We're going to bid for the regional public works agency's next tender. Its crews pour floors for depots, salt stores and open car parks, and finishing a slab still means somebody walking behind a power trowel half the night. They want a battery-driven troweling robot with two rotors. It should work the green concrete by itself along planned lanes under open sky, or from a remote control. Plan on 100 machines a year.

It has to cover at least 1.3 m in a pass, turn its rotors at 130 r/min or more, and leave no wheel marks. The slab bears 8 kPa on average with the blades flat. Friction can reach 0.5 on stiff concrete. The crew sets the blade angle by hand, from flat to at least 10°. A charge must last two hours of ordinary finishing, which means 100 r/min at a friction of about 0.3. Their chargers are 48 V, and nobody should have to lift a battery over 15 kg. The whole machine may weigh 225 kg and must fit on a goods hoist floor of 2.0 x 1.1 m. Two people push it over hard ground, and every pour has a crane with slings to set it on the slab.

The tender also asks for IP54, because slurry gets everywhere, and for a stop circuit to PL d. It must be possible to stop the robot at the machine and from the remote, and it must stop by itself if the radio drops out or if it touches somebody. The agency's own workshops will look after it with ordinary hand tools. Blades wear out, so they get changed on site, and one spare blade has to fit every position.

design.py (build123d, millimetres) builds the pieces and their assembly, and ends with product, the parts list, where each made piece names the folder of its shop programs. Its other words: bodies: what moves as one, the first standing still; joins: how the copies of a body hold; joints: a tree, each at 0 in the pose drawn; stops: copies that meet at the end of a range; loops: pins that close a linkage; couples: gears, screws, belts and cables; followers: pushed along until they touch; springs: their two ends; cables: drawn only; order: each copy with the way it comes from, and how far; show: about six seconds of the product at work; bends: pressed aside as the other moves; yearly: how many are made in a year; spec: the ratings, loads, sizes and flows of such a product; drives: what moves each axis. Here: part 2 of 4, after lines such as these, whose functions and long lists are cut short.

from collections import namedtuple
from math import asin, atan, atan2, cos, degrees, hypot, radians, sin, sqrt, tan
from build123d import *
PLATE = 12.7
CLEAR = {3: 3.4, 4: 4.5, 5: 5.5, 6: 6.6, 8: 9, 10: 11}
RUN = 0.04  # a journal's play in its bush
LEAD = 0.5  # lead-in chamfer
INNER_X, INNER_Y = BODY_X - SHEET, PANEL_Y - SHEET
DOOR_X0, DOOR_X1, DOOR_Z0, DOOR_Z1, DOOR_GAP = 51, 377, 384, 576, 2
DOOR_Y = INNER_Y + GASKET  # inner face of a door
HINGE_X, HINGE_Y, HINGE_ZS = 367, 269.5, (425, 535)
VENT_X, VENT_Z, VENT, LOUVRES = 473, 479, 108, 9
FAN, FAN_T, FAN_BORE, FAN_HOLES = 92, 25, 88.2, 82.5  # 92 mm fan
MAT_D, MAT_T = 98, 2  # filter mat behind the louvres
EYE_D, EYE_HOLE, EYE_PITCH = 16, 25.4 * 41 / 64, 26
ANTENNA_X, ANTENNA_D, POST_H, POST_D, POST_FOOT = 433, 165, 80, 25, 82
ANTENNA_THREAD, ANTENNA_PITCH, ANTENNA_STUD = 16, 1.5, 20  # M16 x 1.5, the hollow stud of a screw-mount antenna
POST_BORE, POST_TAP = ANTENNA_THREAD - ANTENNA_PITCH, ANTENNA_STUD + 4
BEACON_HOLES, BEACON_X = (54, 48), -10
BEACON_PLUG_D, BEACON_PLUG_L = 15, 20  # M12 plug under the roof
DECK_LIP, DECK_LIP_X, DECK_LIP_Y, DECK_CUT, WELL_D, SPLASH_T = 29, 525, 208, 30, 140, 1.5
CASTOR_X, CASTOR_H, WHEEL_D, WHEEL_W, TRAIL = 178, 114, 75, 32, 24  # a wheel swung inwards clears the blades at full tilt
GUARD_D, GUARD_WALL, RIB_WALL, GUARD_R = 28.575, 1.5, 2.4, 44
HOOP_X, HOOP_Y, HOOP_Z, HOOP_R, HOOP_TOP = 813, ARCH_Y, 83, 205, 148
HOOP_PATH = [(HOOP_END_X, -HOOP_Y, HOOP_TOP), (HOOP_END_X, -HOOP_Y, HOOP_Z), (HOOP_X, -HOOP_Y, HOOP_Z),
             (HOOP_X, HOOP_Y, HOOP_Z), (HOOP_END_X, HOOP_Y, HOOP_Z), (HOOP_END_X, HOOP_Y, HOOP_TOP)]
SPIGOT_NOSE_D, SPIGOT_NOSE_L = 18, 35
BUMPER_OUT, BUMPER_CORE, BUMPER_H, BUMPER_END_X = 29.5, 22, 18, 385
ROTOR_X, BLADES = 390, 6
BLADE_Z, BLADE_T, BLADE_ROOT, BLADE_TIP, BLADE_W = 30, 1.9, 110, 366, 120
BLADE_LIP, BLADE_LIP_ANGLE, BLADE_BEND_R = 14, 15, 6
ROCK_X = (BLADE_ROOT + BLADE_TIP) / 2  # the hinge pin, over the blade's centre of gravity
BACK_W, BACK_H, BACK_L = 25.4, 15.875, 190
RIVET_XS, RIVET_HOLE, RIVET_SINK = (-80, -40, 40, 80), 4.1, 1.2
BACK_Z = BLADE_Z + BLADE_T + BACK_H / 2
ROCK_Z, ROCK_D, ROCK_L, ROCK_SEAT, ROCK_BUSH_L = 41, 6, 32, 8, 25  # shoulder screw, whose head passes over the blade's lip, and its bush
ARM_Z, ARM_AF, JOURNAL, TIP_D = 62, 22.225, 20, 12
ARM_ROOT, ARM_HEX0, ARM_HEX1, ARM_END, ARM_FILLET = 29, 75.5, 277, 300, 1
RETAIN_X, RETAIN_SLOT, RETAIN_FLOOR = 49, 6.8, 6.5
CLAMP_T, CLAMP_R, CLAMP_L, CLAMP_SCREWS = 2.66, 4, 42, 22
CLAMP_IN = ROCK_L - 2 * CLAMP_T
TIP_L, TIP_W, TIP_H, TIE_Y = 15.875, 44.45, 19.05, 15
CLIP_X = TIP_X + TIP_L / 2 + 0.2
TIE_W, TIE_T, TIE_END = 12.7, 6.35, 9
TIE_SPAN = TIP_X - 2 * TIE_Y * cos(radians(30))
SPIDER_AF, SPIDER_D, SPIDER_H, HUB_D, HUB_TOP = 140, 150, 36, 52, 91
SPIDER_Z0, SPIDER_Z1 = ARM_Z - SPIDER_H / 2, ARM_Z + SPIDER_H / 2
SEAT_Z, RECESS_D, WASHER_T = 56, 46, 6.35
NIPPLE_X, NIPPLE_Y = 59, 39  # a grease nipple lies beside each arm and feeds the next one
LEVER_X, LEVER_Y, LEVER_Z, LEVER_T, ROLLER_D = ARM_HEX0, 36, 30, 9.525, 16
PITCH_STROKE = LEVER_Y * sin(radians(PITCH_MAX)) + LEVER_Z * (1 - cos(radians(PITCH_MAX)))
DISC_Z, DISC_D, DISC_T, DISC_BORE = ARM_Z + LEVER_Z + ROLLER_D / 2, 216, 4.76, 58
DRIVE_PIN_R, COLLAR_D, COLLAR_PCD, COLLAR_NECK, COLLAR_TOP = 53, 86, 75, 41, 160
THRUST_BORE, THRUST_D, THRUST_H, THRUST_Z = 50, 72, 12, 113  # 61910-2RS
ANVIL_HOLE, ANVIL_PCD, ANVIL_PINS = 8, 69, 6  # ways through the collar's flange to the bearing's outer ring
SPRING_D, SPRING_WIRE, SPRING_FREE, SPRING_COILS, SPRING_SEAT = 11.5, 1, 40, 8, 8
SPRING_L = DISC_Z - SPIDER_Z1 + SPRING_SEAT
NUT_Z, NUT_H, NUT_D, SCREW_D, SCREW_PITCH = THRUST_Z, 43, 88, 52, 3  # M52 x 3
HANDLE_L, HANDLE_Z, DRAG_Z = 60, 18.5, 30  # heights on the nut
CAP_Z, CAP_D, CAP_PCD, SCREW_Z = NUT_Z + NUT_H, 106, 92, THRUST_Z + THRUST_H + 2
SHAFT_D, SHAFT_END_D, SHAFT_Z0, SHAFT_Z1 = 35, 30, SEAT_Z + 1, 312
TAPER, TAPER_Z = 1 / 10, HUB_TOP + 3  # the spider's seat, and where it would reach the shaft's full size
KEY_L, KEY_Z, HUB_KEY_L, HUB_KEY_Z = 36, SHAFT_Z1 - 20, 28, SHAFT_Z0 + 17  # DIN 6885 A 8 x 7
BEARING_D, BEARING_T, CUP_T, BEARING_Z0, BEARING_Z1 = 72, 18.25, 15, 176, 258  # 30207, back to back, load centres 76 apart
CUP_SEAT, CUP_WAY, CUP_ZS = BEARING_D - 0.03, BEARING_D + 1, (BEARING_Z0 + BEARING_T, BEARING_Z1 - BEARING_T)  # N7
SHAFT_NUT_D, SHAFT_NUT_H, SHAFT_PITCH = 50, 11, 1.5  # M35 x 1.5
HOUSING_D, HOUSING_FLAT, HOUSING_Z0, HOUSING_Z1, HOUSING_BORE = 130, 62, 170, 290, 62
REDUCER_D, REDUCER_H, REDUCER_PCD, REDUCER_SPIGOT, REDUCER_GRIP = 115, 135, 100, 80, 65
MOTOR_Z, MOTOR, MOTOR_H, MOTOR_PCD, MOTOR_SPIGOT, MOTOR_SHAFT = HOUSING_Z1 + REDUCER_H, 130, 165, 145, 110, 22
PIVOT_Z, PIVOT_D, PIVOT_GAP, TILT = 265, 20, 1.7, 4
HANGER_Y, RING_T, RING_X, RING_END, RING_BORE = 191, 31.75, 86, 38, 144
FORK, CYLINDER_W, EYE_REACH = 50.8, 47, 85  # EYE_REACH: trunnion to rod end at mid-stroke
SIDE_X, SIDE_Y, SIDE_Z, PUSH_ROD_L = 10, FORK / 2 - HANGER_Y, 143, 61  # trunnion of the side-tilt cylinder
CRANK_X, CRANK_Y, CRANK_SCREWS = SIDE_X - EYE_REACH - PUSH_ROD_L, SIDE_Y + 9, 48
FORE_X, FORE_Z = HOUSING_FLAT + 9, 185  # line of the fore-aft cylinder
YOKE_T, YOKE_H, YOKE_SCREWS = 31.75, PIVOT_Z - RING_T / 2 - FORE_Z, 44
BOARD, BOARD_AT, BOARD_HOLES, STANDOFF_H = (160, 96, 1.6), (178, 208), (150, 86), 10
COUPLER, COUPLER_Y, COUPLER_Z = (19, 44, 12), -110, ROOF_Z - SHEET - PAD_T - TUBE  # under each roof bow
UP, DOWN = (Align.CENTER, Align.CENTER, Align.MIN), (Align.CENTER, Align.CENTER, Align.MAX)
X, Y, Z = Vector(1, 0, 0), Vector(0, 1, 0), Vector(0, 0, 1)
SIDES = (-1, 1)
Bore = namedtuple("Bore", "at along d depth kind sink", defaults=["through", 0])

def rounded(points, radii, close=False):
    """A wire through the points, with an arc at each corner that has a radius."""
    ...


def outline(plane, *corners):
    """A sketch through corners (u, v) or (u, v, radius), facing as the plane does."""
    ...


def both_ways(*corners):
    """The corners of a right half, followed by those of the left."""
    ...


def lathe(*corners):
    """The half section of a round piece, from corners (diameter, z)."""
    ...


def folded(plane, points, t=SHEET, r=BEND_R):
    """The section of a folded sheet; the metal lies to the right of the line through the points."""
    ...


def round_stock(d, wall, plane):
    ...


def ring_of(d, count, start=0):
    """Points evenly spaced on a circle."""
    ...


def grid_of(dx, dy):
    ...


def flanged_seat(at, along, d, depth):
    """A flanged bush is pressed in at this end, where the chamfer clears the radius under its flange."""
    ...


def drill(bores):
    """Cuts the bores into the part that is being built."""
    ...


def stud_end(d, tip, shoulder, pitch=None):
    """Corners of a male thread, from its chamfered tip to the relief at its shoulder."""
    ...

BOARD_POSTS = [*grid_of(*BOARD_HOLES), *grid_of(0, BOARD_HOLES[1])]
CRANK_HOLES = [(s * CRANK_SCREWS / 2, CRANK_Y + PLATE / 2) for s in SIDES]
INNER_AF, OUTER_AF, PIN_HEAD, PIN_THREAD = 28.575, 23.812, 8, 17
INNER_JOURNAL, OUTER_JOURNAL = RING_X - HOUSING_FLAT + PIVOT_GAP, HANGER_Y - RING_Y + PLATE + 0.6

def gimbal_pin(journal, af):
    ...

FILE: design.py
def make_outer_pin():
    return gimbal_pin(OUTER_JOURNAL, OUTER_AF)


CRANK_BORES = [Bore((CRANK_X, 0, SIDE_Z - PIVOT_Z), Y, 10, PLATE, "tap"),
               *[Bore((x, PLATE / 2, -RING_T / 2), -Z, 8, 16, "blind tap") for x, _ in CRANK_HOLES]]


def make_tilt_crank():
    """Reaches from under the ring out and down to the side-tilt cylinder's rod; it is deepest under the nearer screw."""
    top, low = -RING_T / 2, SIDE_Z - PIVOT_Z - 13
    with BuildPart() as crank:
        extrude(outline(Plane.XZ, (RING_END, top), (-RING_END - 15, top, 20), (CRANK_X - 12, top - 32, 12), (CRANK_X - 12, low, 11), (CRANK_X + 12, low, 11),
                        (CRANK_X + 13, top - 54, 12), (-CRANK_SCREWS / 2 + 6, top - 50, 20), (CRANK_SCREWS / 2 - 6, top - 30, 20), (RING_END, top - 30, 6)), -PLATE)
        drill(CRANK_BORES)
    return crank.part


YOKE_W, YOKE_LOW, YOKE_THROAT = FORK + 2 * PLATE, 15, 34
YOKE_SEATS = [flanged_seat((-YOKE_W / 2, 0, 0), X, 12, YOKE_W), flanged_seat((YOKE_W / 2, 0, 0), -X, 12, PLATE)]
YOKE_BORES = [Bore((s * YOKE_SCREWS / 2, 0, YOKE_H), -Z, 8, 16, "blind tap") for s in SIDES]


def make_cylinder_yoke():
    with BuildPart() as yoke:
        extrude(outline(Plane.XZ, *both_ways((FORK / 2, YOKE_THROAT), (FORK / 2, -YOKE_LOW), (YOKE_W / 2, -YOKE_LOW), (YOKE_W / 2, YOKE_H))), YOKE_T / 2, both=True)
        drill(YOKE_SEATS + YOKE_BORES)
    return yoke.part


PUSH_ROD_D = 14.287
PUSH_ROD_OUTSIDE = [*stud_end(10, PUSH_ROD_L + 16, PUSH_ROD_L), (PUSH_ROD_D, PUSH_ROD_L), (PUSH_ROD_D, 0)]
PUSH_ROD_BORES = [Bore((0, 0, 0), Z, 10, 19, "blind tap")]


def make_push_rod():
    with BuildPart() as rod:
        revolve(lathe((0, PUSH_ROD_L + 16), *PUSH_ROD_OUTSIDE, (0, 0)), Axis.Z)
        drill(PUSH_ROD_BORES)
    return rod.part


# ================================================================ spindles
def cup_seat(z, out):
    """A bearing cup drops through the wider bore, and is pressed its own width onto the shoulder at z."""
    return [(CUP_WAY, z + out * (CUP_T + 1)), (CUP_SEAT, z + out * CUP_T), (CUP_SEAT, z), (HOUSING_BORE, z)]


HOUSING_SEAT = [(CUP_WAY + 2, HOUSING_Z0), (CUP_WAY, HOUSING_Z0 + 1), *cup_seat(CUP_ZS[0], -1)]
HOUSING_RECESS = [(REDUCER_SPIGOT + 1, HOUSING_Z1), (REDUCER_SPIGOT, HOUSING_Z1 - LEAD), (REDUCER_SPIGOT, HOUSING_Z1 - 5),
                  (CUP_WAY, HOUSING_Z1 - 5), *cup_seat(CUP_ZS[1], 1)]
CAP_HOLES, REDUCER_HOLES = ring_of(CAP_PCD, 4, 22.5), ring_of(REDUCER_PCD, 4, 45)
HOUSING_END_BORES = [*[Bore((x, y, HOUSING_Z0), Z, 15, HOUSING_Z1 - HOUSING_Z0 - REDUCER_GRIP, "flat") for x, y in REDUCER_HOLES],
                     *[Bore((x, y, HOUSING_Z1), -Z, CLEAR[8], REDUCER_GRIP) for x, y in REDUCER_HOLES],
                     *[Bore((x, y, HOUSING_Z0), Z, 6, 14, "blind tap") for x, y in CAP_HOLES]]
HOUSING_SIDE_BORES = [*[Bore((s * HOUSING_FLAT, 0, PIVOT_Z), -s * X, 12, HOUSING_FLAT - CUP_WAY / 2 + 1, "tap") for s in SIDES],
                      Bore((HOUSING_FLAT, 0, FORE_Z), -X, 10, 16.5, "blind tap")]


def make_spindle_housing():
    with BuildPart() as housing:
        revolve(lathe(*HOUSING_SEAT, *reversed(HOUSING_RECESS), (HOUSING_D - 2, HOUSING_Z1), (HOUSING_D, HOUSING_Z1 - 1),
                      (HOUSING_D, HOUSING_Z0 + 1), (HOUSING_D - 2, HOUSING_Z0)), Axis.Z)
        Box(2 * HOUSING_FLAT, 2 * HOUSING_D, 4 * HOUSING_Z1, mode=Mode.INTERSECT)
        drill(HOUSING_END_BORES + HOUSING_SIDE_BORES)
    return housing.part


def on_taper(z):
    """The corner of the spider's seat at a height."""
    return SHAFT_D - TAPER * (TAPER_Z - z), z


# m5 under the lower cone, g6 under the one that the nut sets, sliding fits in the reducer and, once plated, in the thrust collar
SEAT_D, SLIP_D, FIT_D, GUIDE_D, SHOULDER_D = SHAFT_D + 0.02, SHAFT_D - 0.02, SHAFT_END_D - 0.02, SHAFT_D - 0.07, 43
GUIDE_Z, GUIDE_TOP, THREAD_ZS = TAPER_Z - (SHAFT_D - GUIDE_D) / TAPER, BEARING_Z0 - 5, (BEARING_Z1 - 2, BEARING_Z1 + SHAFT_NUT_H + 1.5)
SHAFT_LOWER = [(SHAFT_END_D - 1, SHAFT_Z0), on_taper(SHAFT_Z0 + 1), (GUIDE_D, GUIDE_Z), (GUIDE_D, GUIDE_TOP), (SHOULDER_D, GUIDE_TOP)]
SHAFT_UPPER = [(FIT_D - 2, SHAFT_Z1), (FIT_D, SHAFT_Z1 - 1), (FIT_D, THREAD_ZS[1]), *stud_end(SHAFT_D, *THREAD_ZS[::-1], SHAFT_PITCH), (SLIP_D, THREAD_ZS[0]),
               (SLIP_D, CUP_ZS[0] + 1), (SEAT_D, CUP_ZS[0]), (SEAT_D, BEARING_Z0), (SHOULDER_D, BEARING_Z0)]
SHAFT_BORES = [Bore((0, 0, SHAFT_Z0), Z, 10, 22, "blind tap")]
KEY_FLOOR, HUB_KEY_FLOOR = SHAFT_END_D / 2 - 4, SHAFT_D / 2 - 5
KEY_SEATS = [(KEY_FLOOR, KEY_Z, KEY_L), (HUB_KEY_FLOOR, HUB_KEY_Z, HUB_KEY_L)]


def key_seat(floor, z, length):
    with BuildSketch(Plane.YZ.offset(floor)) as seat:
        with Locations((0, z)):
            SlotOverall(length, 8, rotation=90)
    return seat.sketch


def make_main_shaft():
    with BuildPart() as shaft:
        revolve(lathe((0, SHAFT_Z0), *SHAFT_LOWER, *reversed(SHAFT_UPPER), (0, SHAFT_Z1)), Axis.Z)
        for seat in KEY_SEATS:
            extrude(key_seat(*seat), 6, mode=Mode.SUBTRACT)
        drill(SHAFT_BORES)
    return shaft.part


SEAL_Z, CAP_TOP = HOUSING_Z0 - 7.5, HOUSING_Z0 + 5
SCREW_NOSE = [*stud_end(SCREW_D, SCREW_Z, CAP_Z, SCREW_PITCH), (CAP_D - 1, CAP_Z), (CAP_D, CAP_Z + LEAD)]
SCREW_BACK = [(CUP_WAY - RUN - 1, CAP_TOP), (CUP_WAY - RUN, CAP_TOP - LEAD), (CUP_WAY - RUN, HOUSING_Z0), (CAP_D - 1, HOUSING_Z0), (CAP_D, HOUSING_Z0 - LEAD)]
SCREW_INSIDE = [(HOUSING_BORE, CAP_TOP), (HOUSING_BORE, HOUSING_Z0 + 1), (53, HOUSING_Z0 + 1), (52, HOUSING_Z0 - LEAD), (52, SEAL_Z),
                (COLLAR_NECK + 1, SEAL_Z), (COLLAR_NECK + 1, SCREW_Z)]
SCREW_BORES = [*[Bore((x, y, CAP_Z), Z, CLEAR[6], HOUSING_Z0 - CAP_Z) for x, y in CAP_HOLES], *[Bore((x, y, CAP_Z), Z, 11, 6.5, "flat") for x, y in CAP_HOLES]]
SCREW_NOTCHES = [Bore((x, y, CAP_Z), Z, 15, HOUSING_Z0 - CAP_Z + 1, "flat") for x, y in REDUCER_HOLES]  # they pass the reducer's screws


def make_pitch_screw():
    """The hollow screw round the shaft; its flange is the bearing cap and holds the seal."""
    with BuildPart() as screw:
        revolve(lathe(*SCREW_NOSE, *reversed(SCREW_BACK), *SCREW_INSIDE), Axis.Z)
        drill(SCREW_BORES + SCREW_NOTCHES)
    return screw.part


NUT_OUTSIDE = [(NUT_D - 2, 0), (NUT_D, 1), (NUT_D, NUT_H)]
NUT_SEAT = [(THRUST_D + 1, 0), (THRUST_D - 0.02, LEAD), (THRUST_D - 0.02, THRUST_H), (THRUST_D - 5, THRUST_H), (THRUST_D - 5, THRUST_H + 1)]  # M7
NUT_BORES = [Bore(out * (NUT_D / 2) + Z * z, -out, d, (NUT_D - SCREW_D) / 2 + 2, "tap")
             for out, d, z in ((Y, 8, HANDLE_Z), (-Y, 8, HANDLE_Z), (-X, 6, DRAG_Z), (X, 6, DRAG_Z))]


def make_pitch_nut():
    """Its skirt hangs over the sealed bearing and sheds the slurry; a nipple greases the thread and the collar's bore."""
    with BuildPart() as nut:
        revolve(lathe(*NUT_OUTSIDE, (SCREW_D, NUT_H), (SCREW_D, THRUST_H + 1), *reversed(NUT_SEAT)), Axis.Z)
        drill(NUT_BORES)
    return nut.part


HANDLE_D = 12.7
HANDLE_OUTSIDE = [*stud_end(8, 13, 0), (HANDLE_D, 0), (HANDLE_D, 1 - HANDLE_L), (HANDLE_D - 2, -HANDLE_L)]


def make_pitch_handle():
    with BuildPart() as handle:
        revolve(lathe((0, 13), *HANDLE_OUTSIDE, (0, -HANDLE_L)), Axis.Z)
    return handle.part


COLLAR_LOW, FLANGE_ZS = HUB_TOP + PITCH_STROKE, (DISC_Z + DISC_T, THRUST_Z - 1)
COLLAR_UNDER = [(DISC_BORE - 1.3, COLLAR_LOW), (DISC_BORE - 0.3, COLLAR_LOW + LEAD), (DISC_BORE - 0.3, FLANGE_ZS[0]), (COLLAR_D, FLANGE_ZS[0]), (COLLAR_D, FLANGE_ZS[1])]
COLLAR_OUTSIDE = [(COLLAR_NECK - 1, COLLAR_TOP), (COLLAR_NECK, COLLAR_TOP - LEAD), (COLLAR_NECK, THRUST_Z + THRUST_H), (THRUST_BORE - 1, THRUST_Z + THRUST_H),
                  (THRUST_BORE + 0.01, THRUST_Z + THRUST_H - LEAD), (THRUST_BORE + 0.01, THRUST_Z), (THRUST_BORE + 5, THRUST_Z), (THRUST_BORE + 5, FLANGE_ZS[1])]  # k5
COLLAR_INSIDE = [(SHAFT_D + 1, COLLAR_TOP), (SHAFT_D, COLLAR_TOP - LEAD), (SHAFT_D, COLLAR_LOW + LEAD), (SHAFT_D + 1, COLLAR_LOW)]
COLLAR_BORES = [*[Bore((x, y, FLANGE_ZS[0]), Z, 5, FLANGE_ZS[1] - FLANGE_ZS[0], "tap") for x, y in ring_of(COLLAR_PCD, 3, 90)],
                *[Bore((x, y, FLANGE_ZS[0]), Z, ANVIL_HOLE, FLANGE_ZS[1] - FLANGE_ZS[0]) for x, y in ring_of(ANVIL_PCD, ANVIL_PINS)]]


def make_thrust_collar():
    """Its neck runs up the shaft inside the pitch screw, and holds the disc square against the one-sided load of steering."""
    with BuildPart() as collar:
        revolve(lathe(*COLLAR_UNDER, *reversed(COLLAR_OUTSIDE), *COLLAR_INSIDE), Axis.Z)
        drill(COLLAR_BORES)
    return collar.part


DRIVE_PINS = ring_of(2 * DRIVE_PIN_R, 3, 30)


def make_pitch_disc():
    with BuildPart() as disc:
        with BuildSketch():
            Circle(DISC_D / 2)
            Circle(DISC_BORE / 2, mode=Mode.SUBTRACT)
            with Locations(*ring_of(130, BLADES)):
                Circle(18, mode=Mode.SUBTRACT)
            with Locations(*DRIVE_PINS):
                Circle(4.6, mode=Mode.SUBTRACT)
            with Locations(*ring_of(COLLAR_PCD, 3, 90)):
                Circle(CLEAR[5] / 2, mode=Mode.SUBTRACT)
        extrude(amount=DISC_T)
    return disc.part


# ================================================================ rotors
SPIDER_OUTSIDE = [(HUB_D - 2, HUB_TOP), (HUB_D, HUB_TOP - 1), (HUB_D, SPIDER_Z1), (SPIDER_D, SPIDER_Z1), (SPIDER_D, SPIDER_Z0)]
SPIDER_INSIDE = [(RECESS_D + 1, SPIDER_Z0), (RECESS_D, SPIDER_Z0 + LEAD), (RECESS_D, SEAT_Z), on_taper(SEAT_Z), on_taper(HUB_TOP - LEAD), (SHAFT_D + 1, HUB_TOP)]
SPIDER_ARM_BORES = [*[Bore((x, y, ARM_Z), Vector(-x, -y).normalized(), 23, SPIDER_AF / 2 - ARM_ROOT + 0.5, "blind ream") for x, y in ring_of(SPIDER_AF, BLADES)],
                    *[Bore((x, y, SPIDER_Z1), -Z, 6, 9, "tap") for x, y in ring_of(2 * RETAIN_X, BLADES)]]
SPIDER_PIN_BORES = [*[Bore((x, y, SPIDER_Z1), -Z, 12.5, SPRING_SEAT, "flat") for x, y in DRIVE_PINS],
                    *[Bore((x, y, SPIDER_Z1 - SPRING_SEAT), -Z, 8, 14, "blind") for x, y in DRIVE_PINS]]  # H12, for ISO 8752 pins
NIPPLES = [Plane(Rot(0, 0, 360 * k / BLADES) * Pos(NIPPLE_X, NIPPLE_Y, ARM_Z) * Rot(0, 90, 0)) for k in range(BLADES)]
GREASE_WAY = ((16, 10, "blind"), (6, 20, "blind tap"), (4, 38))  # recess, thread, and the way to the room between an arm's two bushes
SPIDER_GREASE_BORES = [Bore(at.offset(12).origin, -at.z_dir, *sizes) for at in NIPPLES for sizes in GREASE_WAY]
KEYWAY_TOP, HUB_KEYWAY_TOP = KEY_FLOOR + 7.3, HUB_KEY_FLOOR + 7.3


def spider_faces():
    with BuildSketch() as faces:
        Circle(SPIDER_D / 2 + 2)
        RegularPolygon(SPIDER_AF / 2, BLADES, major_radius=False, rotation=30, mode=Mode.INTERSECT)
    return faces.sketch


def make_spider():
    """The end bolt draws it onto the shaft's taper, which takes torque and steering moment without play."""
    with BuildPart() as spider:
        revolve(lathe(*SPIDER_OUTSIDE, *SPIDER_INSIDE), Axis.Z)
        extrude(spider_faces(), 2 * HUB_TOP, mode=Mode.INTERSECT)
        Box(HUB_KEYWAY_TOP, 8, 2 * HUB_TOP, align=(Align.MIN, Align.CENTER, Align.MIN), mode=Mode.SUBTRACT)
        drill(SPIDER_ARM_BORES + SPIDER_PIN_BORES + SPIDER_GREASE_BORES)
    return spider.part


def make_end_washer():
    with BuildPart() as washer:
        Cylinder(RECESS_D / 2 - 1, WASHER_T, align=UP)
        Hole(CLEAR[10] / 2)
    return washer.part


ARM_BORES = [*[Bore((ROCK_X + s * CLAMP_SCREWS / 2, 0, ARM_AF / 2), -Z, 6, 11, "blind tap") for s in SIDES],
             *[Bore((x, 0, ARM_AF / 2), -Z, CLEAR[6], ARM_AF) for x in (130, 190)]]  # the second pair stays empty
ARM_JOURNAL = [(JOURNAL - RUN - 2, ARM_ROOT), (JOURNAL - RUN, ARM_ROOT + 1), (JOURNAL - RUN, ARM_HEX0)]
ARM_TIP = [(TIP_D - RUN - 1, ARM_END), (TIP_D - RUN, ARM_END - LEAD), (TIP_D - RUN, ARM_HEX1)]
CLIP_GROOVE = (11.5, 1.1)  # DIN 471, 12 mm shaft


def make_blade_arm():
    with BuildPart() as arm:
        with BuildSketch(Plane.YZ.offset(ARM_HEX0)):
            RegularPolygon(ARM_AF / 2, 6, major_radius=False)
        extrude(amount=ARM_HEX1 - ARM_HEX0)
        revolve(Plane.YZ * lathe((0, ARM_ROOT), *ARM_JOURNAL, (0, ARM_HEX0)), Axis.X)
        fillet(arm.edges().filter_by(GeomType.CIRCLE).sort_by(Axis.X)[-1], ARM_FILLET)
        revolve(Plane.YZ * lathe((0, ARM_END), *ARM_TIP, (0, ARM_HEX1)), Axis.X)
        d, w = CLIP_GROOVE
        revolve(Plane.YZ * lathe((d, CLIP_X), (JOURNAL, CLIP_X), (JOURNAL, CLIP_X + w), (d, CLIP_X + w)), Axis.X, mode=Mode.SUBTRACT)
        with Locations((RETAIN_X, 0, RETAIN_FLOOR)):
            Box(RETAIN_SLOT, JOURNAL, JOURNAL, align=UP, mode=Mode.SUBTRACT)
        drill(ARM_BORES)
    return arm.part


LEVER_HUB, LEVER_HEX = 19, ARM_AF + 0.075
LEVER_BORES = [Bore((-LEVER_T / 2, LEVER_Y, LEVER_Z), X, 6, LEVER_T, "ream"),  # H7, for the KR 16's stud
               Bore((0, 0, -LEVER_HUB), Z, 4, LEVER_HUB - ARM_AF / 2 + 1, "tap")]


def make_pitch_lever():
    reach, nose = atan2(LEVER_Z, LEVER_Y), ROLLER_D / 2 - 1
    flare = radians(90) - asin((LEVER_HUB - nose) / hypot(LEVER_Y, LEVER_Z))
    flanks = [(y + r * cos(reach + s * flare), z + r * sin(reach + s * flare))
              for y, z, r, s in ((0, 0, LEVER_HUB, -1), (LEVER_Y, LEVER_Z, nose, -1), (LEVER_Y, LEVER_Z, nose, 1), (0, 0, LEVER_HUB, 1))]
    with BuildPart() as lever:
        with BuildSketch(Plane.YZ):
            Circle(LEVER_HUB)
            Polygon(*flanks, align=None)
            with Locations((LEVER_Y, LEVER_Z)):
                Circle(nose)
            RegularPolygon(LEVER_HEX / 2, 6, major_radius=False, mode=Mode.SUBTRACT)
        extrude(amount=LEVER_T / 2, both=True)
        drill(LEVER_BORES)
    return lever.part


def make_blade_clamp():
    low, half = ROCK_Z - ARM_Z - 7, CLAMP_IN / 2
    with BuildPart() as clamp:
        extrude(folded(Plane.YZ, both_ways((half, low), (half, ARM_AF / 2)), CLAMP_T, CLAMP_R), CLAMP_L / 2, both=True)
        fillet(clamp.edges().filter_by(Axis.Y).group_by(Axis.Z)[0], 8)
        drill([Bore((0, -CLAMP_IN, ROCK_Z - ARM_Z), Y, ROCK_D + 0.1, 2 * CLAMP_IN)])
        drill([Bore((s * CLAMP_SCREWS / 2, 0, 0), Z, CLEAR[6], ARM_AF) for s in SIDES])
    return clamp.part


BACK_BORES = [Bore((0, -BACK_W / 2, ROCK_Z - BACK_Z), Y, ROCK_SEAT, BACK_W, "ream", LEAD),
              *[Bore((x, 0, BACK_H / 2), -Z, RIVET_HOLE, BACK_H, sink=RIVET_SINK) for x in RIVET_XS]]
BLADE_BORES = [Bore((x, 0, 0), Z, RIVET_HOLE, BLADE_T, sink=RIVET_SINK) for x in RIVET_XS]


def make_backing_bar():
    with BuildPart() as bar:
        Box(BACK_L, BACK_W, BACK_H)
        drill(BACK_BORES)
    return bar.part


def make_blade():
    """Both long edges are turned up, so that it runs either way without digging in."""
    half, long, flat = BLADE_W / 2, (BLADE_TIP - BLADE_ROOT) / 2, BLADE_W / 2 - BLADE_LIP
    with BuildPart() as blade:
        section = both_ways((half, BLADE_LIP * tan(radians(BLADE_LIP_ANGLE))), (flat, 0))
        extrude(folded(Plane.YZ, section, BLADE_T, BLADE_BEND_R), long, both=True)
        plan = [(long, flat - 3), (long - 16, half + 1), (24 - long, half + 1), (-long, flat - 14, 12)]
        extrude(outline(Plane.XY, *plan, *[(c[0], -c[1], *c[2:]) for c in reversed(plan)]), BLADE_LIP, both=True, mode=Mode.INTERSECT)
        drill(BLADE_BORES)
    return blade.part


TIP_BORES = [Bore((-TIP_L / 2, 0, 0), X, 14, TIP_L, "ream"), *[Bore((0, s * TIE_Y, TIP_H / 2), -Z, 6, TIP_H, "tap") for s in SIDES]]


def make_tip_block():
    with BuildPart() as block:
        Box(TIP_L, TIP_W, TIP_H)
        drill(TIP_BORES)
    return block.part


TIE_BORES = [Bore((s * TIE_SPAN / 2, 0, TIE_T), -Z, CLEAR[6], TIE_T) for s in SIDES]


def make_tie_rod():
    with BuildPart() as rod:
        Box(TIE_SPAN + 2 * TIE_END, TIE_W, TIE_T, align=UP)
        drill(TIE_BORES)
    return rod.part


def make_return_spring():
    with BuildPart() as spring:
        Cylinder(SPRING_D / 2, SPRING_L, align=UP)
        Hole(SPRING_D / 2 - SPRING_WIRE)
    return spring.part


def make_interface_board():
    with BuildPart() as board:
        with BuildSketch():
            Rectangle(*BOARD[:2])
            with Locations(*BOARD_POSTS):
                Circle(1.6, mode=Mode.SUBTRACT)
        extrude(amount=BOARD[2])
    return board.part


# ================================================================ bought: fasteners and bearings
def turned(*corners):
    with BuildPart() as part:
        revolve(lathe(*corners), Axis.Z)
    return part.part


def hexagon(af, z=0):
    with BuildSketch(Plane.XY.offset(z)) as sketch:
        RegularPolygon(af / 2, 6, major_radius=False)
    return sketch.sketch


def shank(d, length):
    return [(0, -length), (d - 1, -length), (d, 0.5 - length), (d, 0)]


def cap_screw(d, length):  # ISO 4762
    head, key = {4: (7, 3), 5: (8.5, 4), 6: (10, 5), 8: (13, 6), 10: (16, 8)}[d]
    with BuildPart() as screw:
        revolve(lathe(*shank(d, length), (head, 0), (head, d), (0, d)), Axis.Z)
        extrude(hexagon(key, d), -0.55 * d, mode=Mode.SUBTRACT)
    return screw.part


def button_screw(d, length):  # ISO 7380
    head, key = {4: (7.6, 2.5), 6: (10.5, 4), 8: (14, 5)}[d]
    with BuildPart() as screw:
        revolve(lathe(*shank(d, length), (head, 0), (head, 0.1 * d), (0.75 * head, 0.55 * d, 0.3 * d), (0, 0.55 * d)), Axis.Z)
        extrude(hexagon(key, 0.55 * d), -0.33 * d, mode=Mode.SUBTRACT)
    return screw.part


def make_guard_screw():  # ISO 7380-2 M8 x 40
    with BuildPart() as screw:
        add(button_screw(8, 40))
        Cylinder(8.9, 1.5, align=UP)
    return screw.part


def pan_screw(d, length, head, high):
    return turned(*shank(d, length), (head, 0), (head, high, high / 2), (0, high))


def make_end_bolt():  # ISO 4017 M10 x 25
    with BuildPart() as bolt:
        revolve(lathe(*shank(10, 25), (0, 0)), Axis.Z)
        extrude(hexagon(16), 6.4)
    return bolt.part


def set_screw(d, length):  # ISO 4026
    with BuildPart() as screw:
        revolve(lathe(*shank(d, length), (0, 0)), Axis.Z)
        extrude(hexagon(d / 2), -d / 2, mode=Mode.SUBTRACT)
    return screw.part


def nut(d, af, high, collar=None):
    """collar: diameter and top of a flange, or of the ring that holds a nylon insert."""
    with BuildPart() as part:
        extrude(hexagon(af), high)
        if collar:
            Cylinder(collar[0] / 2, collar[1], align=UP)
        Hole(d / 2)
    return part.part


def shoulder_screw(d, length):  # ISO 7379
    thread_d, thread_l, head, high = {6: (5, 9.5, 10, 4.5), 10: (8, 13, 16, 7)}[d]
    with BuildPart() as screw:
        revolve(lathe(*shank(thread_d, thread_l), (d - RUN, 0), (d - RUN, length), (head, length), (head, length + high), (0, length + high)), Axis.Z)
        extrude(hexagon(d / 2, length + high), -0.4 * d, mode=Mode.SUBTRACT)
    return screw.part


def make_blade_rivet():  # as set, flush at both ends
    head, grip = RIVET_HOLE + 2 * RIVET_SINK, BLADE_T + BACK_H
    return turned((0, 0), (head, 0), (RIVET_HOLE, RIVET_SINK), (RIVET_HOLE, grip - RIVET_SINK), (head, grip), (0, grip))


GREASE_NIPPLE_D = 6  # thread, major diameter
GREASE_NIPPLE_DEEP = 5.5  # length of the thread
GREASE_NIPPLE_AF = 7  # hexagon, across flats
GREASE_NIPPLE_BODY = 3  # height of the hexagon
GREASE_NIPPLE_ANGLE = 0  # the head's lean from the thread's axis
GREASE_NIPPLE_Z = 3  # height at which the head's axis leaves the thread's
GREASE_NIPPLE_OUT = 0  # along the head's axis to its foot
GREASE_NIPPLE_HEAD = 6.5  # diameter of the head's bead, which the coupler grips


def make_grease_nipple_nipple():
    lean = radians(GREASE_NIPPLE_ANGLE)
    along = (sin(lean), 0, cos(lean))
    with BuildPart() as nipple:
        Cylinder(GREASE_NIPPLE_D / 2, GREASE_NIPPLE_DEEP, align=(Align.CENTER, Align.CENTER, Align.MAX))
        chamfer(nipple.edges().group_by(Axis.Z)[0], 0.6)
        with BuildSketch():
            RegularPolygon(GREASE_NIPPLE_AF / 2, 6, major_radius=False, rotation=30)  # a flat faces +x
        extrude(amount=GREASE_NIPPLE_BODY)
        with BuildSketch(Plane(origin=(0, 0, GREASE_NIPPLE_Z), x_dir=(along[2], 0, -along[0]), z_dir=(0, -1, 0))):  # half the head
            f = GREASE_NIPPLE_OUT
            Polygon((0, 0), (3, 0), (3, f), (2.45, f + 1.4), (2.45, f + 2.8), (GREASE_NIPPLE_HEAD / 2, f + 3.8), (GREASE_NIPPLE_HEAD / 2, f + 4.9), (1.6, f + 7.5), (0, f + 7.5), align=None)
        revolve(axis=Axis((0, 0, GREASE_NIPPLE_Z), along))
        with Locations(Plane(origin=(0, 0, GREASE_NIPPLE_Z), x_dir=(along[2], 0, -along[0]), z_dir=along).offset(GREASE_NIPPLE_OUT + 7.5)):
            Cylinder(1, 1, mode=Mode.SUBTRACT)
            with Locations((0, 0, -0.9)):
                Sphere(0.9)  # the ball that closes it
        with Locations((0, 0, -GREASE_NIPPLE_DEEP)):
            Cylinder(1.25, GREASE_NIPPLE_DEEP + GREASE_NIPPLE_Z, align=(Align.CENTER, Align.CENTER, Align.MIN), mode=Mode.SUBTRACT)
    return nipple.part


def make_shaft_nut():
    with BuildPart() as ring:
        Cylinder(SHAFT_NUT_D / 2, SHAFT_NUT_H, align=UP)
        chamfer(ring.edges().filter_by(GeomType.CIRCLE), 2)
        Hole(SHAFT_D / 2)
        with PolarLocations(SHAFT_NUT_D / 2, 4):
            Box(5, 6, 2 * SHAFT_NUT_H, mode=Mode.SUBTRACT)
    return ring.part


def thumb_screw(d, length, high):  # DIN 464
    return turned(*shank(d, length), (2 * d, 0), (2 * d, 0.63 * high), (4 * d, 0.63 * high), (4 * d, high), (0, high))


def sleeve(bore, d, length):
    return turned((bore, 0), (d, 0), (d, length), (bore, length))


def flanged_bush(bore, d, length, flange):
    t = (d - bore) / 2
    return turned((bore, t - length), (d, t - length), (d, 0), (flange, 0), (flange, t), (bore, t))


def clinch_nut(d, hole, body, high):
    return turned((d, -0.9), (hole, -0.9), (hole, 0), (body, 0), (body, high), (d, high))


def make_weld_stud():  # ISO 13918 PT, M5 x 10
    return turned((0, -0.02), (6.5, -0.02), (6.5, 0.8), (5, 0.8), (5, 10), (0, 10))


def cable_gland(d, af, high):
    with BuildPart() as gland:
        revolve(lathe((0, -8), (d, -8), (d, 1), (0.95 * d, 1), (0.95 * d, 0.22 * high), (1.1 * af, 0.22 * high), (1.1 * af, high, d / 4), (0, high)), Axis.Z)
        extrude(hexagon(af), 0.14 * high)
        Hole(0.3 * d)
    return gland.part


SPRING_PIN_D = 8  # nominal diameter: that of the drilled hole
SPRING_PIN_L = 50  # length
SPRING_PIN_WALL = 1.5  # wall thickness
SPRING_PIN_CHAMFER = 1.8  # length of the tapered ends
SPRING_PIN_SLOT = 0.96  # slot width, fitted


def make_spring_pin_pin():
    with BuildPart() as pin:
        with Locations((0, 0, -SPRING_PIN_L / 2)):
            Cylinder(SPRING_PIN_D / 2, SPRING_PIN_L)
            chamfer(pin.edges().filter_by(GeomType.CIRCLE), SPRING_PIN_CHAMFER, 0.5 * SPRING_PIN_WALL)
            Cylinder(SPRING_PIN_D / 2 - SPRING_PIN_WALL, SPRING_PIN_L, mode=Mode.SUBTRACT)
        with Locations((0, -SPRING_PIN_D / 2, -SPRING_PIN_L / 2)):
            Box(SPRING_PIN_SLOT, SPRING_PIN_D, SPRING_PIN_L, mode=Mode.SUBTRACT)
    return pin.part


def parallel_key(length):  # DIN 6885 A 8 x 7
    with BuildPart() as key:
        with BuildSketch():
            SlotOverall(length, 8)
        extrude(amount=7)
    return key.part


EXTERNAL_CIRCLIP_T = 1  # ring thickness
EXTERNAL_CIRCLIP_LUG = 3.3  # height of the lugs, across the ring
EXTERNAL_CIRCLIP_B = 1.8  # ring's width opposite the gap
EXTERNAL_CIRCLIP_HOLE = 1.7  # plier holes
EXTERNAL_CIRCLIP_WIDE = 3.4  # width of a lug, along the ring
EXTERNAL_CIRCLIP_GROOVE = 11.5  # groove diameter
EXTERNAL_CIRCLIP_GAP = 3.3  # gap between the lugs, fitted

def make_external_circlip_ring():
    inner = EXTERNAL_CIRCLIP_GROOVE / 2  # it sits on the groove's floor
    across = EXTERNAL_CIRCLIP_GAP / 2 + EXTERNAL_CIRCLIP_WIDE / 2  # from the middle to a plier hole
    with BuildPart() as ring:
        with BuildSketch() as flat:
            with Locations((0, 0.2 * EXTERNAL_CIRCLIP_B)):
                Circle(inner + 0.8 * EXTERNAL_CIRCLIP_B)  # off centre: the ring thins towards its lugs
            with Locations((-across, -0.6 * inner), (across, -0.6 * inner)):
                Rectangle(EXTERNAL_CIRCLIP_WIDE, inner + EXTERNAL_CIRCLIP_LUG, align=(Align.CENTER, Align.MAX))
            Circle(inner + EXTERNAL_CIRCLIP_LUG, mode=Mode.INTERSECT)
            Circle(inner, mode=Mode.SUBTRACT)
            Rectangle(EXTERNAL_CIRCLIP_GAP, inner + 2 * EXTERNAL_CIRCLIP_LUG, align=(Align.CENTER, Align.MAX), mode=Mode.SUBTRACT)
            fillet(flat.vertices(), 0.15 * EXTERNAL_CIRCLIP_B)
            down = sqrt((inner + EXTERNAL_CIRCLIP_LUG - EXTERNAL_CIRCLIP_HOLE) ** 2 - across**2)
            with Locations((-across, -down), (across, -down)):
                Circle(EXTERNAL_CIRCLIP_HOLE / 2, mode=Mode.SUBTRACT)  # for the pliers
        extrude(amount=EXTERNAL_CIRCLIP_T)
    return ring.part


def make_bearing_cup():  # 30207
    return turned((58, 0), (BEARING_D, 0, 1.5), (BEARING_D, CUP_T), (65.4, CUP_T))


def make_bearing_cone():  # 30207, with its rollers and cage as one
    return turned((SHAFT_D, 1.25), (44, 1.25), (44, 3), (59.42, 3), (65.34, CUP_T), (52, 16.5), (52, BEARING_T), (SHAFT_D, BEARING_T, 1.5))


def make_cam_follower():  # KR 16; its roller, which turns on needles, is drawn as one with the stud
    return turned(*shank(6, 16), (11, 0), (11, 0.6), (ROLLER_D, 0.6), (ROLLER_D, 11.6), (11, 11.6), (11, 12.2), (0, 12.2))


SHAFT_SEAL_D = 35  # shaft diameter
SHAFT_SEAL_OD = 52  # outer diameter, of the housing's bore
SHAFT_SEAL_W = 7  # width
SHAFT_SEAL_DUST = 1  # dust lips: 0 for type A, 1 for type AS


def make_shaft_seal_seal():
    r, h, w = SHAFT_SEAL_D / 2, (SHAFT_SEAL_OD - SHAFT_SEAL_D) / 2, SHAFT_SEAL_W  # h is the room between shaft and housing
    ring = [(0.93, 0), (1, 0.1), (1, 0.9), (0.93, 1), (0.76, 1), (0.72, 0.95), (0.72, 0.28)]
    # the lip touches the shaft at 0.72 of the width: steep (45 deg) on the oil side, shallow (25 deg) on the air side
    lip = [(0.3, 0.28), (0.25, 0.42), (0.3, 0.56), (0.3, 0.76), (0.36, 0.8), (0.36, 0.88), (0.3, 0.95), (0.23, 0.95), (0, 0.72), (0.205, 0.28), (0.22, 0)]
    with BuildPart() as seal:
        with BuildSketch(Plane.XZ):
            with BuildLine():
                Polyline(*[(r + a * h, b * w) for a, b in ring], *[(r + a * w, b * w) for a, b in lip], close=True)
            make_face()
            with Locations((r + 0.34 * w, 0.66 * w)):
                Circle(0.07 * w)  # the garter spring, in its groove, a little to the air side of the edge
            if SHAFT_SEAL_DUST:
                with BuildLine():
                    Polyline(*[(r + a * w, b * w) for a, b in [(0.25, 0.02), (0.25, 0.2), (0, 0.1), (0, 0.04)]], close=True)
                make_face()
        revolve(axis=Axis.Z)
    return seal.part


def make_arm_seal():  # V-ring VA 20; it grips the journal, and its lip is pressed on the spider and lifts to let old grease out
    return turned((19.4, 1.6), (23, 1.6), (27.6, -0.2), (28.4, 0.5), (24, 2.3), (28, 2.3), (26, 4.5), (19.4, 4.5))


def make_thrust_race():  # 61910-2RS, inner ring
    return turned((THRUST_BORE, 0, 0.6), (56, 0), (56, THRUST_H / 2), (54.6, THRUST_H / 2), (54.6, THRUST_H), (THRUST_BORE, THRUST_H, 0.6))


def make_thrust_balls():  # 61910-2RS, outer ring with its balls, cage and two seals as one
    return turned((56.1, 0), (THRUST_D, 0, 0.6), (THRUST_D, THRUST_H, 0.6), (54.7, THRUST_H), (54.7, THRUST_H / 2), (56.1, THRUST_H / 2))


ROD_END_FEMALE_D = 10  # bore in the ball (H7)
ROD_END_FEMALE_TH = 10  # thread
ROD_END_FEMALE_B = 14  # ball width
ROD_END_FEMALE_C = 10.5  # eye width
ROD_END_FEMALE_HEAD = 26  # eye diameter
ROD_END_FEMALE_BALL = 19.05  # ball diameter
ROD_END_FEMALE_H = 43  # ball's centre to the end of the shank
ROD_END_FEMALE_TL = 20  # thread length
ROD_END_FEMALE_NECK = 15  # shank diameter
ROD_END_FEMALE_AF = 17  # hexagon across flats
ROD_END_FEMALE_HEX = 6.5  # hexagon length


def make_rod_end_female_body():
    with BuildPart() as body:
        with Locations(Location((0, 0, 0), (90, 0, 0))):
            Cylinder(ROD_END_FEMALE_HEAD / 2, ROD_END_FEMALE_C)
        fillet(body.edges().filter_by(GeomType.CIRCLE), ROD_END_FEMALE_C * 0.15)
        with Locations((0, 0, -ROD_END_FEMALE_H)):
            Cylinder(ROD_END_FEMALE_NECK / 2, ROD_END_FEMALE_H - ROD_END_FEMALE_BALL / 4 - ROD_END_FEMALE_HEAD / 4, align=(Align.CENTER, Align.CENTER, Align.MIN))
        with BuildSketch(Plane.XY.offset(-ROD_END_FEMALE_H)):
            RegularPolygon(ROD_END_FEMALE_AF / 2, 6, major_radius=False)
        extrude(amount=ROD_END_FEMALE_HEX)
        with Locations((0, 0, -ROD_END_FEMALE_H)):
            Cylinder(ROD_END_FEMALE_TH / 2, ROD_END_FEMALE_TL, align=(Align.CENTER, Align.CENTER, Align.MIN), mode=Mode.SUBTRACT)  # tapped
        with Locations(Location((0, ROD_END_FEMALE_C / 2, 0), (90, 0, 0)), Location((0, -ROD_END_FEMALE_C / 2, 0), (90, 0, 0))):
            Cylinder(ROD_END_FEMALE_BALL * 0.35 + ROD_END_FEMALE_HEAD * 0.15, ROD_END_FEMALE_C * 0.1, mode=Mode.SUBTRACT)  # the race lies a little below the eye's faces
        Sphere(ROD_END_FEMALE_BALL / 2 + 0.03, mode=Mode.SUBTRACT)
    return body.part


def make_rod_end_female_ball():
    with BuildPart() as ball:
        Sphere(ROD_END_FEMALE_BALL / 2)
        Box(ROD_END_FEMALE_BALL, ROD_END_FEMALE_B, ROD_END_FEMALE_BALL, mode=Mode.INTERSECT)
        with Locations(Location((0, 0, 0), (90, 0, 0))):
            Cylinder(ROD_END_FEMALE_D / 2, ROD_END_FEMALE_B, mode=Mode.SUBTRACT)
    return ball.part


# ================================================================ bought: drives
HUB_OUT, HUB_IN, SUN_Z = -18, 30, 78  # the reducer's hollow output and input, from its mounting face
MOTOR_HOLES = ring_of(MOTOR_PCD, 4, 45)
MOTOR_PLUGS = {"power": (-22, 112, 24), "encoder": (22, 112, 16)}  # x, z and diameter, on the motor's +y side


def make_reducer_case():
    with BuildPart() as case:
        revolve(lathe((0, -4), (REDUCER_SPIGOT - RUN, -4), (REDUCER_SPIGOT - RUN, 0), (REDUCER_D - 2, 0), (REDUCER_D, 1), (REDUCER_D, REDUCER_H), (0, REDUCER_H)), Axis.Z)
        with BuildSketch(Plane.XY.offset(REDUCER_H)):
            RectangleRounded(MOTOR, MOTOR, 12)
        extrude(amount=-22)
        drill([Bore((0, 0, -4), Z, 50.1, HUB_IN + 4.1, "flat"), Bore((0, 0, HUB_IN), Z, 90, SUN_Z - HUB_IN + 10.2, "flat"),
               Bore((0, 0, REDUCER_H), -Z, 40.1, REDUCER_H - SUN_Z), Bore((0, 0, REDUCER_H), -Z, MOTOR_SPIGOT, 6, "flat"),
               *[Bore((x, y, 0), Z, 8, 18, "flat") for x, y in REDUCER_HOLES], *[Bore((x, y, REDUCER_H), -Z, 8, 22) for x, y in MOTOR_HOLES]])
    return case.part


def keyed_hub(corners, key_w, key_top, z0, z1):
    with BuildPart() as hub:
        revolve(lathe(*corners), Axis.Z)
        with Locations((key_top / 2, 0, (z0 + z1) / 2)):
            Box(key_top, key_w, z1 - z0, mode=Mode.SUBTRACT)
    return hub.part


def make_reducer_output():  # the planet carrier with its hollow shaft
    floor = SHAFT_Z1 - HOUSING_Z1 + 2
    corners = [(SHAFT_END_D, HUB_OUT), (50, HUB_OUT), (50, HUB_IN + 0.1), (88, HUB_IN + 0.1), (88, SUN_Z - 0.2), (0, SUN_Z - 0.2), (0, floor), (SHAFT_END_D, floor)]
    return keyed_hub(corners, 8, KEYWAY_TOP, HUB_OUT, floor)


def make_reducer_input():  # the sun with its motor coupling
    top, floor = REDUCER_H - 9, REDUCER_H - 52
    corners = [(0, SUN_Z), (60, SUN_Z), (60, SUN_Z + 10), (40, SUN_Z + 10), (40, top), (MOTOR_SHAFT, top), (MOTOR_SHAFT, floor), (0, floor)]
    return keyed_hub(corners, 6.04, MOTOR_SHAFT / 2 + 2.8, floor, top)  # DIN 6885 keyway 6 D10, a sliding fit on the motor's key 6 h9


def make_motor_stator():  # 130 mm servo flange
    with BuildPart() as stator:
        with BuildSketch():
            RectangleRounded(MOTOR, MOTOR, 12)
        extrude(amount=MOTOR_H - 32)
        with Locations(*[(x, y, 12) for x, y in ring_of(MOTOR_PCD + 20, 4, 45)]):
            Cylinder(22, MOTOR_H, align=UP, mode=Mode.SUBTRACT)
        revolve(lathe((0, -5), (MOTOR_SPIGOT - RUN, -5), (MOTOR_SPIGOT - RUN, 1), (100, 1), (100, MOTOR_H, 6), (0, MOTOR_H)), Axis.Z)  # spigot and encoder cap
        for x, z, d in MOTOR_PLUGS.values():
            with Locations(Plane((x, MOTOR / 2, z), z_dir=Y)):
                Cylinder(d / 2, 26, align=UP)
        drill([Bore((0, 0, -5), Z, 25.1, 25), Bore((0, 0, 19.8), Z, 71, 95.4, "flat"), *[Bore((x, y, 0), Z, CLEAR[8], 12) for x, y in MOTOR_HOLES]])
    return stator.part


def make_motor_rotor():
    with BuildPart() as rotor:
        revolve(lathe((0, -50), (MOTOR_SHAFT - 0.02, -50), (MOTOR_SHAFT - 0.02, -6), (25, -6), (25, 20), (70, 20), (70, 115), (0, 115)), Axis.Z)
        with BuildSketch(Plane.YZ):
            with Locations((0, -30)):
                SlotOverall(KEY_L, 6, rotation=90)
        extrude(amount=MOTOR_SHAFT / 2 + 2.5)
    return rotor.part


CYLINDER_BACK, CYLINDER_MOTOR_Z, RAM_END = -120, 44, EYE_REACH - 43
RAM_NUT_X, RAM_NUT = -37, 28  # front of the ball nut at mid-stroke; its diameter and length


def cylinder_case(stroke):
    """Trunnion block, barrel, belt box and, folded back over the barrel, a 40 mm servo motor with its brake."""
    with BuildPart() as case:
        Box(30, CYLINDER_W, 44)
        with BuildSketch(Plane.YZ.offset(CYLINDER_BACK)):
            RectangleRounded(42, 42, 7)
        extrude(amount=-CYLINDER_BACK)
        with BuildSketch(Plane.YZ.offset(CYLINDER_BACK)):
            with Locations((0, CYLINDER_MOTOR_Z)):
                RectangleRounded(40, 40, 5)
        extrude(amount=-CYLINDER_BACK - 23)
        with BuildSketch(Plane.YZ.offset(CYLINDER_BACK)):
            with Locations((0, CYLINDER_MOTOR_Z / 2)):
                RectangleRounded(44, CYLINDER_MOTOR_Z + 44, 6)
        extrude(amount=18)
        with Locations(Plane((CYLINDER_BACK, 0, 10), z_dir=-X)):
            Cylinder(7.5, 12, align=UP)  # M12 plug
        drill([Bore((15, 0, 0), -X, PUSH_ROD_D + 0.06, 15 - RAM_NUT_X), Bore((RAM_NUT_X + stroke / 2, 0, 0), -X, RAM_NUT + 0.1, RAM_NUT + stroke, "flat"),
               *[Bore((0, s * CYLINDER_W / 2, 0), -s * Y, 8, 15.5, "flat") for s in SIDES]])
    return case.part


def make_cylinder_ram():
    with BuildPart() as ram:
        ball_nut = [(0, RAM_NUT_X - RAM_NUT), (RAM_NUT, RAM_NUT_X - RAM_NUT), (RAM_NUT, RAM_NUT_X), (PUSH_ROD_D, RAM_NUT_X)]
        revolve(Plane.YZ * lathe(*ball_nut, (PUSH_ROD_D, RAM_END), (10, RAM_END), (10, RAM_END + 16), (0, RAM_END + 16)), Axis.X)
    return ram.part


# ================================================================ bought: fittings
AXLE_Z = WHEEL_D / 2 - CASTOR_H


def make_castor_head():
    with BuildPart() as head:
        revolve(lathe((0, 15), (12, 15), (12, -11), (38, -11, 2), (38, -14), (48, -14, 3), (48, -19), (12, -19), (12, -29.4), (18, -29.4), (18, -32), (0, -32)), Axis.Z)
        extrude(hexagon(22), -11)
    return head.part


def make_castor_fork():
    half = WHEEL_W / 2 + 2
    with BuildPart() as fork:
        revolve(lathe((12.2, -19.2), (44, -19.2), (44, -21), (50, -21, 2), (50, -29.2), (12.2, -29.2)), Axis.Z)
        for s in SIDES:
            leg = outline(Plane.XZ.offset(s * (half + 1.25)), (-16, -24), (16, -24), (TRAIL + 4, -42, 8), (TRAIL + 13, AXLE_Z - 11, 9), (TRAIL - 12, AXLE_Z - 11, 9), (-16, -50, 20))
            extrude(leg, 1.25, both=True)
        with Locations(Location((TRAIL, 0, AXLE_Z), (90, 0, 0))):
            Cylinder(6.5, 2 * half + 16)
            Cylinder(6.5, 2 * half, mode=Mode.SUBTRACT)
            Cylinder(4, 2 * half)
    return fork.part


def make_castor_wheel():
    w = WHEEL_W / 2
    side = [(8.2, w + 1.8), (20, w + 1.8), (20, w - 3), (WHEEL_D - 22, w - 3), (WHEEL_D - 20, w), (WHEEL_D, w, 6)]
    with BuildPart() as wheel:
        revolve(Plane((TRAIL, 0, AXLE_Z), z_dir=Y) * lathe(*side, *[(c[0], -c[1], *c[2:]) for c in reversed(side)]), Axis((TRAIL, 0, AXLE_Z), Y))
    return wheel.part


def make_bumper():
    """A switching edge: the hollow profile with its contact strip stands on a foot that is stuck to the hoop."""
    path = [(BUMPER_END_X, -HOOP_Y, HOOP_Z), *HOOP_PATH[2:4], (BUMPER_END_X, HOOP_Y, HOOP_Z)]
    with BuildPart() as bumper:
        with BuildSketch(Plane(path[0], x_dir=-Y, z_dir=-X)):
            add(outline(Plane.XY, (0, -BUMPER_H / 2), (BUMPER_OUT, -BUMPER_H / 2, 7), (BUMPER_OUT, BUMPER_H / 2, 7), (0, BUMPER_H / 2)))
            Circle(GUARD_D / 2 + 0.03, mode=Mode.SUBTRACT)
            with Locations((BUMPER_CORE, 0)):
                Circle(4.5, mode=Mode.SUBTRACT)
            with Locations(*[(GUARD_D / 2 + 2, s * BUMPER_H / 2) for s in SIDES]):
                Rectangle(1.5, 3, mode=Mode.SUBTRACT)
        sweep(path=rounded(path, [HOOP_R, HOOP_R]))
        with Locations(*[Plane((BUMPER_END_X, s * (HOOP_Y + BUMPER_CORE), HOOP_Z), z_dir=X) for s in SIDES]):
            Cylinder(5, 8, align=UP)  # end caps
    return bumper.part


def make_antenna():
    """The dome holds a satellite element and a radio aerial; their two short leads hang out of the stud and turn with it."""
    return turned((0, 0), (10, 0), (10, -ANTENNA_STUD), (ANTENNA_THREAD, -ANTENNA_STUD), (ANTENNA_THREAD, 0), (44, 0),
                  (ANTENNA_D - 12, 9), (ANTENNA_D, 11, 3), (ANTENNA_D, 19, 3), (ANTENNA_D / 2, 32, 230), (0, 32))


def make_antenna_coupler():
    with BuildPart() as coupler:
        Box(*COUPLER, align=DOWN)
        fillet(coupler.edges().filter_by(Axis.Y).group_by(Axis.Z)[0], 3)
    return coupler.part


def make_splash_collar():
    """It closes the deck round a reducer, which stretches its bore into a lip; the cone gives as the reducer tilts."""
    lip = REDUCER_D - 0.5
    return turned((WELL_D + 30, 0), (WELL_D + 30, SPLASH_T), (WELL_D - 3, SPLASH_T), (lip, -12), (lip, -17),
                  (lip + 2 * SPLASH_T, -17), (lip + 2 * SPLASH_T, -12.6), (WELL_D - 1.5, 0))


def make_post_grommet():
    return turned((8, -4), (POST_BORE + 3, -4), (POST_BORE + 3, 0), (POST_BORE + 0.2, 0), (POST_BORE + 0.2, 7), (POST_BORE - 1, 8), (8, 8))


def make_spigot_sleeve():
    """Its fins give, so that a guard's ribs go on with their distance 2 off either way."""
    root, fin, length = SPIGOT_NOSE_D + 2.5, 24, SPIGOT_NOSE_L - 5
    fins = [corner for z in range(2, length, 6) for corner in ((root, z), (fin, z), (fin, z + 1), (root, z + 3))]
    return turned((SPIGOT_NOSE_D, 0), (root, 0), *fins, (root, length), (SPIGOT_NOSE_D, length))


KNUCKLE_Z, KNUCKLE_D, STEM_D, STEM_ZS = 47, 42, 18, (85, 117)
LENS_Z, LENS_BORE, LENS_THREAD = 59, 46, 6  # M46 x 1
STEM_L, STEM_THREAD = STEM_ZS[1] - STEM_ZS[0], 10  # M18 x 1 at both ends


def knuckle_half(*corners):
    revolve(Plane((0, 0, KNUCKLE_Z), x_dir=Y, z_dir=X) * lathe(*corners), Axis((0, 0, KNUCKLE_Z), X))


def make_beacon_foot():
    with BuildPart() as foot:
        with BuildSketch():
            RectangleRounded(BEACON_HOLES[0] + 19, BEACON_HOLES[1] + 19, 4)
        extrude(amount=8)
        Cylinder(BEACON_PLUG_D / 2, BEACON_PLUG_L, align=DOWN)
        with Locations((14, 0, 0)):
            Box(18, 24, KNUCKLE_Z - 12, align=UP)
        knuckle_half((0, 20), (18.2, 20), (18.2, 15), (12.1, 15), (12.1, 1), (KNUCKLE_D, 1), (KNUCKLE_D, 25, 3), (0, 25))
        drill([Bore((x, y, 0), Z, CLEAR[4], 8) for x, y in grid_of(*BEACON_HOLES)])
    return foot.part


def make_beacon_knuckle():
    with BuildPart() as knuckle:
        knuckle_half((0, -25), (KNUCKLE_D - 12, -25), (KNUCKLE_D - 10, -22), (KNUCKLE_D, -22, 2), (KNUCKLE_D, -1), (KNUCKLE_D - 3, -1),
                     (KNUCKLE_D - 3, 1), (12, 1), (12, 15), (18, 15), (18, 19), (0, 19))
        with Locations((BEACON_X, 0, KNUCKLE_Z + 10)):
            Cylinder(STEM_D / 2 + 1.5, STEM_ZS[0] - KNUCKLE_Z - 10, align=UP)
        drill([Bore((BEACON_X, 0, STEM_ZS[0]), -Z, STEM_D, STEM_THREAD, "flat")])
    return knuckle.part


def make_beacon_stem():
    return turned((STEM_D - 3, -STEM_THREAD), (STEM_D, -STEM_THREAD), (STEM_D, STEM_L + STEM_THREAD), (STEM_D - 3, STEM_L + STEM_THREAD))


def make_beacon_body():
    return turned((0, STEM_THREAD), (STEM_D, STEM_THREAD), (STEM_D, 0), (38, 0, 4), (51, 50), (51, LENS_Z),
                  (LENS_BORE, LENS_Z), (LENS_BORE, LENS_Z + LENS_THREAD), (0, LENS_Z + LENS_THREAD))


def make_beacon_lens():
    return turned((LENS_BORE, LENS_Z + LENS_THREAD), (LENS_BORE, LENS_Z), (50, LENS_Z), (47, 144, 4), (0, 144), (0, 142), (43, 142))


def make_vent_grille():
    pitch = VENT / LOUVRES
    with BuildPart() as grille:
        with BuildSketch(Plane.XZ):
            Rectangle(VENT, VENT)
            Circle(MAT_D / 2, mode=Mode.SUBTRACT)
        extrude(amount=3)
        for k in range(LOUVRES):
            top = VENT / 2 - k * pitch
            extrude(outline(Plane.YZ, (-2, top), (-5, top), (-10, top - 4), (-10, top - 7.5), (-8, top - 7.5), (-2, top - 2)), VENT / 2, both=True)
        with BuildSketch(Plane.XZ):
            with Locations(*grid_of(FAN_HOLES, FAN_HOLES)):
                Circle(3.6)
        extrude(amount=9.7)
        drill([Bore((x, 0, z), -Y, 4, 9.2, "flat") for x, z in grid_of(FAN_HOLES, FAN_HOLES)])
    return grille.part


def make_filter_mat():
    with BuildPart() as mat:
        extrude(round_stock(MAT_D, 0, Plane.XZ), MAT_T)
    return mat.part


def make_fan_frame():
    with BuildPart() as frame:
        with BuildSketch():
            RectangleRounded(FAN, FAN, 4)
            Circle(FAN_BORE / 2, mode=Mode.SUBTRACT)
            with Locations(*grid_of(FAN_HOLES, FAN_HOLES)):
                Circle(2.15, mode=Mode.SUBTRACT)
        extrude(amount=FAN_T)
        Box(FAN - 1, 5, 3, align=UP)
        Box(5, FAN - 1, 3, align=UP)
        revolve(lathe((0, 0), (37, 0), (37, 3.8), (8, 3.8), (8, 16), (12, 16), (12, 18), (0, 18)), Axis.Z)
    return frame.part


def make_fan_rotor():
    with BuildPart() as rotor:
        revolve(lathe((8.1, 4), (37, 4), (37, 23), (0, 23), (0, 18.2), (12.4, 18.2), (12.4, 15.8), (8.1, 15.8)), Axis.Z)
        with Locations(*[Rot(0, 0, 360 * k / 7) * Pos(29, 0, 14) * Rot(40, 0, 0) for k in range(7)]):
            Box(27, 19, 1.2)
    return rotor.part


RANGER_BACK, STOP_BACK = 11.6, 47  # how far a ranger and a stop button reach behind the face that they sit in


def make_ultrasonic_ranger():
    with BuildPart() as ranger:
        with Locations((0, 0, -10)):
            Box(17, 45, RANGER_BACK - 10, align=DOWN)
            with Locations(*grid_of(0, EYE_PITCH)):
                Cylinder(EYE_D / 2, 9.7, align=UP)
    return ranger.part


def make_stop_body():
    return turned((0, -13), (22, -13), (22, 0), (36, 0), (36, 2), (29.5, 2), (29.5, 4), (24, 4), (24, 20), (26, 20), (26, 22), (0, 22))


def make_stop_head():
    return turned((24.2, 9), (31, 9), (31, 24), (40, 26), (40, 37, 3), (20, 39), (0, 39), (0, 27.2), (26.2, 27.2), (26.2, 20), (24.2, 20))


def make_stop_contacts():
    with BuildPart() as contacts:
        with Locations((0, 0, -13)):
            Box(29.5, 29.5, 6, align=DOWN)
            Box(20, 38, STOP_BACK - 13, align=DOWN)
    return contacts.part


def make_hinge_arm():
    face = HINGE_Y - INNER_Y
    with BuildPart() as arm:
        for s in SIDES:
            extrude(outline(Plane.XY.offset(s * 10.1), (1.8, 1.8), (-7.5, 11.5), (20.5, 11.5), (20.5, face), (24.5, face), (24.5, 15.5, 4), (-14, 15.5, 3), (-14, 10.5), (-1.8, -1.8)), 2, both=True)
        with Locations((30.5, face + 1, 0)):
            Box(20, 2, 32)
        Cylinder(2.75, 24.2)
    return arm.part


def make_hinge_leaf():
    with BuildPart() as leaf:
        Cylinder(4.6, 16)
        with Locations((-12, HINGE_Y - DOOR_Y + 1, 0)):
            Box(28, 2, 16)
        Hole(2.8)
    return leaf.part


def make_jamb_seal():
    jamb, leaf = HINGE_Y - INNER_Y, HINGE_Y - DOOR_Y
    with BuildPart() as seal:
        lip = outline(Plane.XY, (19.5, jamb), (9.5, jamb), (6.5, leaf - 0.2), (5.2, leaf - 0.2), (5.2, leaf + 0.6), (9.2, jamb + 1), (19.5, jamb + 1))
        extrude(lip, (DOOR_Z1 - DOOR_Z0) / 2 - DOOR_GAP, both=True)
    return seal.part
